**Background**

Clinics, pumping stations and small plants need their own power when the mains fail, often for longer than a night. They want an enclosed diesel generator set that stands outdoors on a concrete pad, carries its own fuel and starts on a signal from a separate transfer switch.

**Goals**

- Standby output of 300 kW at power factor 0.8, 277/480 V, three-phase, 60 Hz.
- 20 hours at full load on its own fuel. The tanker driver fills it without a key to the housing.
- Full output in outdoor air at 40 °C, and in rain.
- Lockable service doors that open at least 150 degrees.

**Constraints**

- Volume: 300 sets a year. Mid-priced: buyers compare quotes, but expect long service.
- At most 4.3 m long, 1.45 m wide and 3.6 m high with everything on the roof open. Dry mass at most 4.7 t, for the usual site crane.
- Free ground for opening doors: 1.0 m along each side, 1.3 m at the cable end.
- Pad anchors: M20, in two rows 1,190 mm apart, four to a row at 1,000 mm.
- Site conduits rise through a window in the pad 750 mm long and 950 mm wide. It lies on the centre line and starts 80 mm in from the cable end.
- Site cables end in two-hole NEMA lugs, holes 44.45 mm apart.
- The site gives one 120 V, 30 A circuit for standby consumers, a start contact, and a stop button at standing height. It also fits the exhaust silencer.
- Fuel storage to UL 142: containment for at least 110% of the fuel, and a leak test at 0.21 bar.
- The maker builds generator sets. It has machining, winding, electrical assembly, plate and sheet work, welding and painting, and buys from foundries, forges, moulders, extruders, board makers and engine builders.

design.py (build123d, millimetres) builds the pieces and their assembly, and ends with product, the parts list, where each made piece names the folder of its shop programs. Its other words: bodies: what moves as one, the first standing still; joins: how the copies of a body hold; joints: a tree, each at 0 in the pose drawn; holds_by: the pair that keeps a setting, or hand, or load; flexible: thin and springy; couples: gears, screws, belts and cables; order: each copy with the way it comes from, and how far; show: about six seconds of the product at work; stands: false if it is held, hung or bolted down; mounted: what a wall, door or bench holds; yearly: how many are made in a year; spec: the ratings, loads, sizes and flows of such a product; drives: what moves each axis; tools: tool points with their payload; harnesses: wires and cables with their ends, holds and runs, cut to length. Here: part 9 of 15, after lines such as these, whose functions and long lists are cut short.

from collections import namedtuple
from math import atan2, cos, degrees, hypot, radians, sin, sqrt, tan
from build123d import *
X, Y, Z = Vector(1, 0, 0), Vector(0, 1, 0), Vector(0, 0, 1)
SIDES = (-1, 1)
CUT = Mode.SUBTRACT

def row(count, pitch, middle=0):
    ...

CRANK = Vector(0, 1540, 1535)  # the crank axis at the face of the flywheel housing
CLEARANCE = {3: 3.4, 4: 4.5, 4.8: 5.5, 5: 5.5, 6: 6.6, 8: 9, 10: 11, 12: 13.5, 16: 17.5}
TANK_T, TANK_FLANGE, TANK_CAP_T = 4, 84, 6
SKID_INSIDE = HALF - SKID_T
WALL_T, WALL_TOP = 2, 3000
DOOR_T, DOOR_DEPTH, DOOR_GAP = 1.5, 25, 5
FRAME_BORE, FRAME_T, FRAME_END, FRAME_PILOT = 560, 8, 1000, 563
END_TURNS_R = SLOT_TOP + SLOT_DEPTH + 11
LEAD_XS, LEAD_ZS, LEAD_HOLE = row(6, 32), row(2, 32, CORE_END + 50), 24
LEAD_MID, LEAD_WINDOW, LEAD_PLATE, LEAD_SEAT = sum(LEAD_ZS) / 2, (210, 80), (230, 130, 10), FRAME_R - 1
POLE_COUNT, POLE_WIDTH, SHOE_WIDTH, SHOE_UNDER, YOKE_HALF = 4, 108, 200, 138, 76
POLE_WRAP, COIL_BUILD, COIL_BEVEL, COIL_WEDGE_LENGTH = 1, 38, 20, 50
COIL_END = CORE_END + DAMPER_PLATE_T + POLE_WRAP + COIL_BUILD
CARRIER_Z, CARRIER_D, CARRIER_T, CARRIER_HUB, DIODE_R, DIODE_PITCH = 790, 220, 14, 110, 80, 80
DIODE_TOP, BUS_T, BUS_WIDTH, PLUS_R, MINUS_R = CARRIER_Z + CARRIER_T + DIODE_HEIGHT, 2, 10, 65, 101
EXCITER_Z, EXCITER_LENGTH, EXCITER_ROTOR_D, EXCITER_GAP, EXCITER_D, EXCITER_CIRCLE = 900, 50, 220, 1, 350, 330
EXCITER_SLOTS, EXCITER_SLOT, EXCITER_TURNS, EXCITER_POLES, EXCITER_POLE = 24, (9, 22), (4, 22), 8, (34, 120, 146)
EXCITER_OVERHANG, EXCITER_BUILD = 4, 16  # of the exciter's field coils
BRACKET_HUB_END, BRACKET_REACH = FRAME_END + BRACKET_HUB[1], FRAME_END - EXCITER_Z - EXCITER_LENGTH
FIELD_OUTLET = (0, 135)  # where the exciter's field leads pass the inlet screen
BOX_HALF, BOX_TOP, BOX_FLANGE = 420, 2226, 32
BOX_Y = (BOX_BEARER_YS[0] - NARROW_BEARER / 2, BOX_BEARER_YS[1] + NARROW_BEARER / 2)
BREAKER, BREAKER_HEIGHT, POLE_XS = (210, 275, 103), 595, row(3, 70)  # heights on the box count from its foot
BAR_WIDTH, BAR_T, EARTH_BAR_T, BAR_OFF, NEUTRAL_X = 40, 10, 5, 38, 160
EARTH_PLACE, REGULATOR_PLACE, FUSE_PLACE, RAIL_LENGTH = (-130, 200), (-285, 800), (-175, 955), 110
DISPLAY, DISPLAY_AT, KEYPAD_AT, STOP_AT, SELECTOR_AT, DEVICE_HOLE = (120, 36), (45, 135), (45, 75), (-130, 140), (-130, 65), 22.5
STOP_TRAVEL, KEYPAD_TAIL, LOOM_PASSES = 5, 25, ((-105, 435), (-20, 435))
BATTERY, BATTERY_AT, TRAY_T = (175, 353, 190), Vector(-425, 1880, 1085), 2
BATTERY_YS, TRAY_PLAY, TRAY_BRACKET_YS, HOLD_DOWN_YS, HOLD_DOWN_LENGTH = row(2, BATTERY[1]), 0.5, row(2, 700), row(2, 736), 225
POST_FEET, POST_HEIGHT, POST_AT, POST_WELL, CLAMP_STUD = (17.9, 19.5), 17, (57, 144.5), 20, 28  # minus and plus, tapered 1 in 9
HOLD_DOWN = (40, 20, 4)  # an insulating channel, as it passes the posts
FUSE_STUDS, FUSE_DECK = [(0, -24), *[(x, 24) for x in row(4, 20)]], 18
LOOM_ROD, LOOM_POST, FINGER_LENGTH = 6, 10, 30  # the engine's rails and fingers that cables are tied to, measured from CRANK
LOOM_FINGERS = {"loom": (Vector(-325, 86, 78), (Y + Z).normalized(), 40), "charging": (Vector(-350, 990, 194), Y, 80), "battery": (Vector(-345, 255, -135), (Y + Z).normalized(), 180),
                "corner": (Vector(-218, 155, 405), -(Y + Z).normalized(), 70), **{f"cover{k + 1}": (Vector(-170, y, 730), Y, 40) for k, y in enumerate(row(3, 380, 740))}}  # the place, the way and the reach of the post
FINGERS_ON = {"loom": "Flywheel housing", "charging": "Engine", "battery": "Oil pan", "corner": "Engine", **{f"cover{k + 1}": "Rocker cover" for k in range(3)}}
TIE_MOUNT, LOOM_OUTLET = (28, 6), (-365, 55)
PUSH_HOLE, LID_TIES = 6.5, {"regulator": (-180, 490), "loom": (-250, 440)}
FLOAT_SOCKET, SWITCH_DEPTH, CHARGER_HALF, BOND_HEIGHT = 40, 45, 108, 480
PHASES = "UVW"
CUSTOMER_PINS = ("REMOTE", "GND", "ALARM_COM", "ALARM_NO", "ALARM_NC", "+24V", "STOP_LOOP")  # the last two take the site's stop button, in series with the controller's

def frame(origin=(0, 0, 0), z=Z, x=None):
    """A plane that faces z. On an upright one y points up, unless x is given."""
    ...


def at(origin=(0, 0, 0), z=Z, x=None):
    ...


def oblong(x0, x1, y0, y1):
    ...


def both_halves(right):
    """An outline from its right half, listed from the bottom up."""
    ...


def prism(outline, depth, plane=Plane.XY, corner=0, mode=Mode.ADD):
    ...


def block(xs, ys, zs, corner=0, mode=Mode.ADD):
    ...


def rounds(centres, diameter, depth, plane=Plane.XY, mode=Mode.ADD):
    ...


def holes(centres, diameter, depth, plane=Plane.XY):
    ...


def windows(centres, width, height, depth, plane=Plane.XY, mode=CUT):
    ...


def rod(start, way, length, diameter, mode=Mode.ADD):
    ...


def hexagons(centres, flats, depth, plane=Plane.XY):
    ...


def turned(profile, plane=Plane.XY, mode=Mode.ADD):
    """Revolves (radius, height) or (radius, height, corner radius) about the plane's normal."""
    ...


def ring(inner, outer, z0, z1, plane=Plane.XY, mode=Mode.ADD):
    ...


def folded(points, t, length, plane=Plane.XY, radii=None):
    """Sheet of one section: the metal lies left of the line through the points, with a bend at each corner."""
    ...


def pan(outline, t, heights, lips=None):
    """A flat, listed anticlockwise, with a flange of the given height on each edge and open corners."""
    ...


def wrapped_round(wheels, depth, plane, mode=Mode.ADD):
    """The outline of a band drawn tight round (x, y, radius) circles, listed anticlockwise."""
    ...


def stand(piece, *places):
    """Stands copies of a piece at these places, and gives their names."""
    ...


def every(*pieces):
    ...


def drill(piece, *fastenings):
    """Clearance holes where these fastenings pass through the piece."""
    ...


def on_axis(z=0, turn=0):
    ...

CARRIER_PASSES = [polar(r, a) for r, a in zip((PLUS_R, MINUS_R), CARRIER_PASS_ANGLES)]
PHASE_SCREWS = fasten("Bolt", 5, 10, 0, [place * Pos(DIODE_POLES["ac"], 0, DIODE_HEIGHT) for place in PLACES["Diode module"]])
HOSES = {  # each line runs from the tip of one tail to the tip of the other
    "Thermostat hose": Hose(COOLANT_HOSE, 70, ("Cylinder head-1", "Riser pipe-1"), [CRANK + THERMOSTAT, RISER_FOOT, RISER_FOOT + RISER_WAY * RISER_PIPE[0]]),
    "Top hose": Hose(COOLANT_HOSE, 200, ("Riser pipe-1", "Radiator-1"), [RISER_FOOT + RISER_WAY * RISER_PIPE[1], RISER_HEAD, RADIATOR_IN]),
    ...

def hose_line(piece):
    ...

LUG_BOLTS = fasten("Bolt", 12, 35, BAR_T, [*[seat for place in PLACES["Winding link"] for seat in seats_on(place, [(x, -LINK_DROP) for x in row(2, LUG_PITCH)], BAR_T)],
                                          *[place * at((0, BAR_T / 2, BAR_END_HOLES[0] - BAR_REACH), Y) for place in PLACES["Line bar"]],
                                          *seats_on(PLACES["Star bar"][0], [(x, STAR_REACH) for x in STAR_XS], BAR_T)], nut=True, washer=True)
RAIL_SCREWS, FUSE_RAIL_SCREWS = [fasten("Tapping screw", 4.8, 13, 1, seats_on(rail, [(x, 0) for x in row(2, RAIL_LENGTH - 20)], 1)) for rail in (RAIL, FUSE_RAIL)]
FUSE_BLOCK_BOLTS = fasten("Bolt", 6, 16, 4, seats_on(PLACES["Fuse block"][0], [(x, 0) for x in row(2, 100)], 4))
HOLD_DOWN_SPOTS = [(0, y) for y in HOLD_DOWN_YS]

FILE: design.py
def make_display():
    width, height = DISPLAY
    with BuildPart() as display:
        block(row(2, width + 10), row(2, height + 10), (-3, 0), 3)
        block(row(2, width - 0.4), row(2, height - 0.4), (0, 12))
        prism(both_halves([(width / 2 + 0.5, DOOR_T + 0.1), (width / 2 - 0.5, 7)]), 12, Plane.XZ.offset(-6))  # snap lugs
    return display.part


def make_keypad():
    with BuildPart() as keypad:
        block((-70, 70), (-24, 24), (-1, 0), 4)
        windows([(x, y) for x in row(6, 22) for y in row(2, 22)], 16, 16, 0.6, Plane.XY.offset(-1.6), Mode.ADD)
    return keypad.part


def make_stop_switch():
    with BuildPart() as switch:
        turned([(6, -8), (14.5, -8), (14.5, 0), (11, 0), (11, 14), (10, 14), (10, SWITCH_DEPTH), (0, SWITCH_DEPTH), (0, 12 + STOP_TRAVEL), (6, 12 + STOP_TRAVEL)])
    return switch.part


def make_stop_button():
    with BuildPart() as button:
        turned([(0, -28), (20, -28, 7), (20, -8 - STOP_TRAVEL), (5.95, -8 - STOP_TRAVEL), (5.95, 12), (0, 12)])
    return button.part


def make_mode_switch():
    return make_stop_switch()


def make_mode_knob():
    with BuildPart() as knob:
        turned([(0, -12), (13, -12), (13, -8), (5.95, -8), (5.95, 12), (0, 12)])
        block((-4, 4), (-13, 17), (-26, -12), 3)
    return knob.part


def make_switch_nut():
    with BuildPart() as nut:
        hexagons([(0, 0)], 27, 5)
        Hole(11)
    return nut.part


def make_terminal_rail():  # DIN hat rail 35 x 7.5
    with BuildPart() as rail:
        prism(both_halves([(13.5, 0), (13.5, 6.5), (17.5, 6.5), (17.5, 7.5), (12.5, 7.5), (12.5, 1)]), RAIL_LENGTH, Plane.YZ.offset(-RAIL_LENGTH / 2))
        drill("Terminal rail", RAIL_SCREWS)
    return rail.part


def rail_device(width, outline):
    """A device with a DIN foot, whose floor lies on the rail's lips at z = 0."""
    prism(both_halves([(17.7, 0), (17.7, -1.2), (16.5, -1.2), (17.7, -4), *outline]), width, Plane.YZ.offset(-width / 2))


def make_terminal_strip():
    with BuildPart() as strip:
        rail_device(6.2 * len(CUSTOMER_PINS) + 3, [(24, -4), (24, 26), (14, 40)])
        holes([(x, y) for x in row(len(CUSTOMER_PINS), 6.2) for y in row(2, 18)], 4, 8, Plane.XY.offset(32))
    return strip.part


def make_fuse_holder():
    with BuildPart() as holder:
        rail_device(17.5, [(40, -4), (40, 36), (22.5, 44), (22.5, 60)])
    return holder.part


# ======== Batteries


def make_battery_tray():
    with BuildPart() as tray:
        pan(oblong(*row(2, BATTERY[0] + 2 * TRAY_T + TRAY_PLAY), *row(2, 2 * BATTERY[1] + 2 * TRAY_T + TRAY_PLAY)), TRAY_T, 4 * [35])
    return tray.part


def make_battery_bracket():
    with BuildPart() as bracket:
        folded([(40, -45), (40, 0), (-40, 0), (-40, -45)], TANK_T, SKID_INSIDE + BATTERY_AT.X + 90, Plane.YZ)
        holes([(SKID_INSIDE + BATTERY_AT.X, y - middle) for y, middle in zip(HOLD_DOWN_YS, TRAY_BRACKET_YS)], CLEARANCE[8], TANK_T, Plane.XY.offset(-TANK_T))
    return bracket.part


def battery_post(foot, plane=Plane.XY, mode=Mode.ADD):
    turned([(0, 0), (foot / 2, 0), (foot / 2 - POST_HEIGHT / 18, POST_HEIGHT), (0, POST_HEIGHT)], plane, mode)


def make_battery():
    (width, length, height), cells = BATTERY, row(6, 56)
    with BuildPart() as battery:
        block(row(2, width), row(2, length), (0, height), 6)
        fillet(battery.edges().group_by(Axis.Z)[0], 3)
        for s in SIDES:  # panels between the ribs of the six cells
            windows([(y, 85) for y in cells], 48, 120, 2, frame((s * width / 2, 0, 0), -X * s))
        for y in cells:  # vent plugs
            ring(24, 28, height - 3, height, frame((-50, y, 0)), CUT)
        for s, foot in zip(SIDES, POST_FEET):
            block((25, width / 2), (-s * (length / 2 - 65), -s * length / 2), (height - POST_WELL, height), mode=CUT)
            battery_post(foot, frame((POST_AT[0], -s * POST_AT[1], height - POST_WELL)))
    return battery.part


def make_minus_post_clamp(foot=POST_FEET[0]):
    with BuildPart() as clamp:
        wrapped_round([(-18, 0, 9), (0, 0, 15)], POST_HEIGHT - 2, Plane.XY.offset(2))
        block((0, CLAMP_STUD + 12), (-12, 12), (2, POST_HEIGHT), 5)
        battery_post(foot, mode=CUT)
        block((-30, 0), (-1, 1), (0, POST_HEIGHT), mode=CUT)
        rod((-19, -18, 9), Y, 36, 6)  # pinch bolt
        rod((CLAMP_STUD, 0, POST_HEIGHT), Z, 18, 10)
    return clamp.part


def make_plus_post_clamp():
    return make_minus_post_clamp(POST_FEET[1])


def make_fuse_block():
    with BuildPart() as fuses:
        block((-58, 58), (-34, 34), (0, 4), 5)
        block((-40, 40), (-34, 34), (4, FUSE_DECK), 3)
        block((-40, 40), (-12, 12), (FUSE_DECK, 30), 3)
        rounds(FUSE_STUDS, 6, 12, Plane.XY.offset(FUSE_DECK))
        drill("Fuse block", FUSE_BLOCK_BOLTS)
    return fuses.part


def make_battery_clamp():
    (width, height, t), ends = HOLD_DOWN, (HOLD_DOWN_YS[0] - 20, HOLD_DOWN_YS[1] + 20)
    with BuildPart() as bar:
        block(row(2, width), ends, (0, height))
        block(row(2, width - 2 * t), ends, (t, height), mode=CUT)
        holes(HOLD_DOWN_SPOTS, CLEARANCE[8], t)
    return bar.part


def make_post_boot():  # pushed on the stud of a plus clamp, and open toward its cable
    top, wall = POST_HEIGHT + 18, 2
    with BuildPart() as boot:
        block((-30, CLAMP_STUD + 18), (-21, 21), (4, top + wall), 6)
        block((-30 + wall, CLAMP_STUD + 30), (wall - 21, 21 - wall), (4, top), 4, CUT)
        block((CLAMP_STUD - 14, CLAMP_STUD + 30), (0, 21), (4, top), mode=CUT)
        ring(9.5, 14, top - 6, top, frame((CLAMP_STUD, 0, 0)))
    return boot.part


# ======== Wiring


def make_tie_mount():
    width, height = TIE_MOUNT
    with BuildPart() as mount:
        block(row(2, width), row(2, width), (0, 2), 3)
        block(row(2, 12), row(2, 12), (2, height))
        block(row(2, 5.5), row(2, width), (2, 4), mode=CUT)
    return mount.part


def make_push_mount():
    """A tie mount that snaps into a hole, for what hangs over the live bars."""
    base, r = make_tie_mount(), PUSH_HOLE / 2
    with BuildPart() as mount:
        add(base)
        turned([(r - 1, 0), (r - 1, -7), (r - 0.4, -7), (r + 0.4, -WALL_T - 0.1), (r - 0.05, -WALL_T - 0.1), (r - 0.05, 0)])
        block(row(2, 2), row(2, 2 * PUSH_HOLE), (-7, 0), mode=CUT)
    return mount.part


TIE_MOUNTS = {}  # by the copy that they stick to


def tied(on, point, along):
    return {"tie": on, "at": list(point), "along": list(along)}


def tie(on, foot, up, along, bundle):
    mount, = stand("Tie mount", at(foot, up, along))
    TIE_MOUNTS.setdefault(on, []).append(mount)
    return tied(mount, Vector(foot) + up * (TIE_MOUNT[1] + bundle / 2), along)


def rear_tie(x, z, along, bundle):
    return tie("Box rear-1", (x, BOX_Y[0], z), Y, along, bundle)


def lid_tie(name, bundle):
    mount, = stand("Push mount", at((*LID_TIES[name], BOX_TOP), -Z))
    return tied(mount, (*LID_TIES[name], BOX_TOP - TIE_MOUNT[1] - bundle / 2), X)


def side_tie(y, z, along, bundle):
    return tie("Box side-1", (WALL_T - BOX_HALF, y, z), X, along, bundle)


def finger_tie(name, bundle):
    finger, along, _ = LOOM_FINGERS[name]
    return tied(f"{FINGERS_ON[name]}-1", CRANK + finger + X.cross(along) * (LOOM_ROD + bundle) / 2, along)


def rail_ties(name, rail, along, places, bundles):
    return {f"{name}{k + 1}": tied("Engine-1", CRANK + rail + along * place + Z * (LOOM_ROD + bundle) / 2, along) for k, (place, bundle) in enumerate(zip(places, bundles, strict=True))}


def hose_tie(piece, share, side, bundle):
    """A tie round a hose, at this share of its length."""
    run = HOSES[piece]
    path = FilletPolyline(*hose_line(piece), radius=run.bend).wire()
    along = path % share
    return tied(f"{piece}-1", path @ share + along.cross(side.cross(along)).normalized() * (run.size[0] + bundle) / 2, along)


def on_engine(*points):
    return [CRANK + point for point in points]


def wire_end(on, by, point, out, across=None, **more):
    return {"on": on, "by": by, "at": list(point), "out": list(Vector(out).normalized()), **({"row": list(across)} if across else {}), **more}


def lug(on, d, seat, out, **more):
    return wire_end(on, f"ring M{d}", seat.position, out, Plane(seat).z_dir, **more)


def bolt_lug(fastening, k, out):
    """A lug under the head of one of a fastening's bolts."""
    return lug(fastening.screws[k], fastening.d, fastening.seats[k], out)


def header(board, ref, **more):
    return {"board": f"{board}-1", "ref": ref, **more}


def laid(*stops, **more):
    return {"via": [stop if isinstance(stop, (str, int)) else list(stop) for stop in stops], **more}


def harness(name, after, ends, runs, wires=(), holds=None, cables=()):
    return {"name": name, "after": after, "ends": ends, "holds": holds or {}, "runs": runs, "wires": list(wires), "cables": list(cables)}


def lead(name, after, net, wire, amps, start, finish, *way, holds=None, **more):
    return harness(name, after, {"a": start, "b": finish}, [laid("a", *way, "b", **more)], [[net, "a.1", "b.1", wire, amps]], holds)


def cable(kind, d, start, finish, *cores):
    """A core is its net, its pin at either end, its colour and its amps."""
    return {"kind": f"{kind} cable", "d": d, "from": start, "to": finish, "cores": [[net, str(a), str(b), colour, amps] for net, a, b, colour, amps in cores]}


def pin_to_pin(nets, amps):
    """Cores in the colours of DIN 47100."""
    colours = ("white", "brown", "green", "yellow", "grey", "pink", "blue", "red", "black", "violet")
    return [(net, k + 1, k + 1, colour, amps) for k, (net, colour) in enumerate(zip(nets, colours))]


def stripped(point, along):
    return {"by": "strip", "at": list(point), "along": list(along)}


def round_axis(turn, *point):
    return (on_axis(0, turn) * Pos(*point)).position


def coil_jumper(name, coils, turns, spot, wire, amps, length, after):
    """Joins two neighbouring coils across their end faces; the resin bonds it down."""
    (r, offset, z), (first_turn, second_turn) = spot, turns
    a, b = round_axis(first_turn, -offset, r, z), round_axis(second_turn, offset, r, z)
    return lead(name, after, name, wire, amps, wire_end(coils[0], "weld", a, b - a), wire_end(coils[1], "weld", b, a - b), length, dressed=True)


# Supplies, and what they feed
#   Stator, 480 V 451 A in series star: twelve leads of 185 mm2 to the links, the star bar and the line bars; then the 600 A breaker and the load bars.
#   Line bars, 277 V, three fuses of 1 A: the regulator's dividers ("Voltage sensing"). Current transformers, 3.8 A: its burdens ("Current sensing").
#   Pilot generator, 70 V 3 A: the regulator, whose chopper gives the exciter's field 60 V 2.5 A ("Excitation").
#   Exciter armature, 45 V 41 A: the rotating rectifier, which gives the main field 60 V 50 A.
#   Batteries, 24 V: the starter on 70 mm2, and the fuse block. That feeds the engine's module (15 A) and the controller (10 A), and takes the charging
#     alternator (45 A, fuse 60 A; its return is the engine's block) and the float charger (10 A, fuse 15 A). The controller works the starter's relay and the
#     module's run input, and reads the two float switches ("Engine loom"). The stop button drops both outputs ("Panel switches"), and so does the site's
#     own at standing height, whose two ways on the terminal strip are delivered open ("Customer terminals").
#   Engine's module, 24 V and 5 V: six injectors, the speed pickup, the sensors of oil pressure, boost and coolant temperature, and the radiator's level switch
#     ("Sensor loom"). It reports them to the controller over the CAN pair, and stops the engine on overspeed, low oil pressure, and hot or low coolant.
#   Site, 120 V 30 A, into the supply box: the block heater (15 A, "Heater cord") through its thermostat on the cylinder head ("Thermostat cord"), and the float
#     charger (2.5 A, "Charger cord").
#   Earth bar: the neutral, the alternator's frame and the skid. Bonds bridge the rubber mounts of the engine and of the controller.
LINE_AMPS, FIELD_AMPS, ARMATURE_AMPS, EXCITER_AMPS, CHARGE_AMPS = 451, 50, 41, 2.5, 45
STATOR_LEAD, ROTOR_LEAD, EXCITER_LEAD = "185 mm2 silicone 600 V black", "6 mm2 silicone white", "1 mm2 silicone"


def stator_lead(number, net, k, z, out, length):
    """From the end turns, through the lead plate, to the lug bolt k."""
    x, seat = LEAD_XS[k % len(LEAD_XS)], LUG_BOLTS.seats[k]
    root, pad = round_axis(0, x, sqrt(END_TURNS_R**2 - x**2), z), (seat * Pos(0, 0, 10)).position
    return lead(f"Stator lead T{number}", LUG_BOLTS.screws[k], net, STATOR_LEAD, LINE_AMPS, wire_end("Stator winding-1", "lead", root, Z), lug(LUG_BOLTS.screws[k], 12, seat, out, mm2=185), length,
                *[round_axis(0, x, LEAD_SEAT + rise, z) for rise in (-10, 25, 60)], pad + out * 90)


STATOR_LEADS = [
    *[stator_lead(4 + k // 2 + 3 * (k % 2), f"{PHASES[k // 2]}_LINK", k, LEAD_ZS[0], -Z, length) for k, length in enumerate((465, 445, 430, 430, 445, 465))],
    *[stator_lead(1 + k, PHASES[k], 6 + k, LEAD_ZS[1], Y, length) for k, length in enumerate((490, 485, 485))],
    *[stator_lead(10 + k, "N", 9 + k, LEAD_ZS[1], Y, length) for k, length in enumerate((480, 490, 510))],
]

ROTOR_LEADS = [
    *[lead(f"Armature lead {k + 1}", PHASE_SCREWS.screws[k], f"EXCITER_{PHASES[k]}", ROTOR_LEAD, ARMATURE_AMPS, lug(f"Diode module-{k + 1}", 5, seat, Plane(on_axis(0, 120 * k + 200)).x_dir),
           wire_end("Armature winding-1", "lead", round_axis(120 * k + 138, 95, 0, EXCITER_Z - EXCITER_TURNS[1]), Y), 67) for k, seat in enumerate(PHASE_SCREWS.seats)],
    lead("Field lead plus", "Plus ring-1", "MAIN_FIELD+", ROTOR_LEAD, FIELD_AMPS, wire_end("Plus ring-1", "solder", round_axis(0, *CARRIER_PASSES[0], DIODE_TOP), Y),
         wire_end("Field coil-4", "weld", round_axis(0, 110, CARRIER_PASSES[0][1], COIL_END + 3), -X, after="@rectifier"), 115, round_axis(0, *CARRIER_PASSES[0], CARRIER_Z - 5)),
    lead("Field lead minus", "@rectifier", "MAIN_FIELD-", ROTOR_LEAD, FIELD_AMPS, wire_end("Minus ring-1", "solder", round_axis(0, *CARRIER_PASSES[1], DIODE_TOP), Y),
         wire_end("Field coil-3", "weld", round_axis(0, *CARRIER_PASSES[1], COIL_END), -Y), 73),
    *[coil_jumper(f"Field jumper {k + 1}", [every("Field coil")[n] for n in (k - 1, k)], (90 * (k - 1), 90 * k), (120, 40, COIL_END + 3), ROTOR_LEAD, FIELD_AMPS, 112, "Field coil-1")
      for k in range(POLE_COUNT - 1)],
]

EXCITER_PITCH, EXCITER_TAIL = 360 / EXCITER_POLES, (133, 8, EXCITER_Z + EXCITER_LENGTH + EXCITER_OVERHANG + POLE_WRAP + EXCITER_BUILD + 1.5)
EXCITER_JUMPERS = [coil_jumper(f"Exciter jumper {k + 1}", every("Exciter coil")[k:], (EXCITER_PITCH * k, EXCITER_PITCH * (k + 1)), EXCITER_TAIL, f"{EXCITER_LEAD} white", EXCITER_AMPS, 86, "Exciter coil-1")
                   for k in range(EXCITER_POLES - 1)]
EXCITATION = harness(
    "Excitation", "@breaker panel",
    {"board": header("Regulator board", "J3", fitted_in_place=True), "pilot": wire_end("Pilot stator-1", "ferrule", round_axis(0, 0, 76, BRACKET_HUB_END + 35), Z, X, pitch=6),
     **{name: wire_end(f"Exciter coil-{k + 1}", "lead", round_axis(EXCITER_PITCH * k, s * EXCITER_TAIL[1], EXCITER_TAIL[0], EXCITER_TAIL[2] - 1.5), -Y)
        for name, k, s in (("plus", 0, 1), ("minus", EXCITER_POLES - 1, -1))}, "fork": stripped(round_axis(0, *FIELD_OUTLET, FRAME_END + 5), Y)},
    [laid("board", 145, (-338, 395, 1925), "upper", 330, (-300, 340, 1740), "lower"), laid("lower", 230, (-20, 400, 1680), (0, 455, 1650), "pilot"),
     laid("lower", 280, (0, 400, 1715), (0, 490, 1672), "fork"), laid("fork", 38, "plus"), laid("fork", 120, (40, 552, 1662), (75, 548, 1642), "minus")],
    [["FIELD+", "fork.1", "plus.1", f"{EXCITER_LEAD} red", EXCITER_AMPS], ["FIELD-", "fork.2", "minus.1", f"{EXCITER_LEAD} black", EXCITER_AMPS]],
    {"upper": rear_tie(-338, 1855, Z, 12), "lower": rear_tie(-100, 1720, X, 12)},
    [cable("2x1 silicone", 6.1, "board", "pilot", ("PILOT_1", 1, 1, "white", 3), ("PILOT_2", 2, 2, "grey", 3)),
     cable("2x1 silicone", 6.1, "board", "fork", ("FIELD+", 3, 1, "red", EXCITER_AMPS), ("FIELD-", 4, 2, "black", EXCITER_AMPS))])

SENSE_WIRE, FUSE_TERMINAL, SENSE_TIE_Z = "1 mm2 600 V", (40, 20), 2112
BAR_XS = dict(zip(PHASES + "N", (*POLE_XS, NEUTRAL_X)))
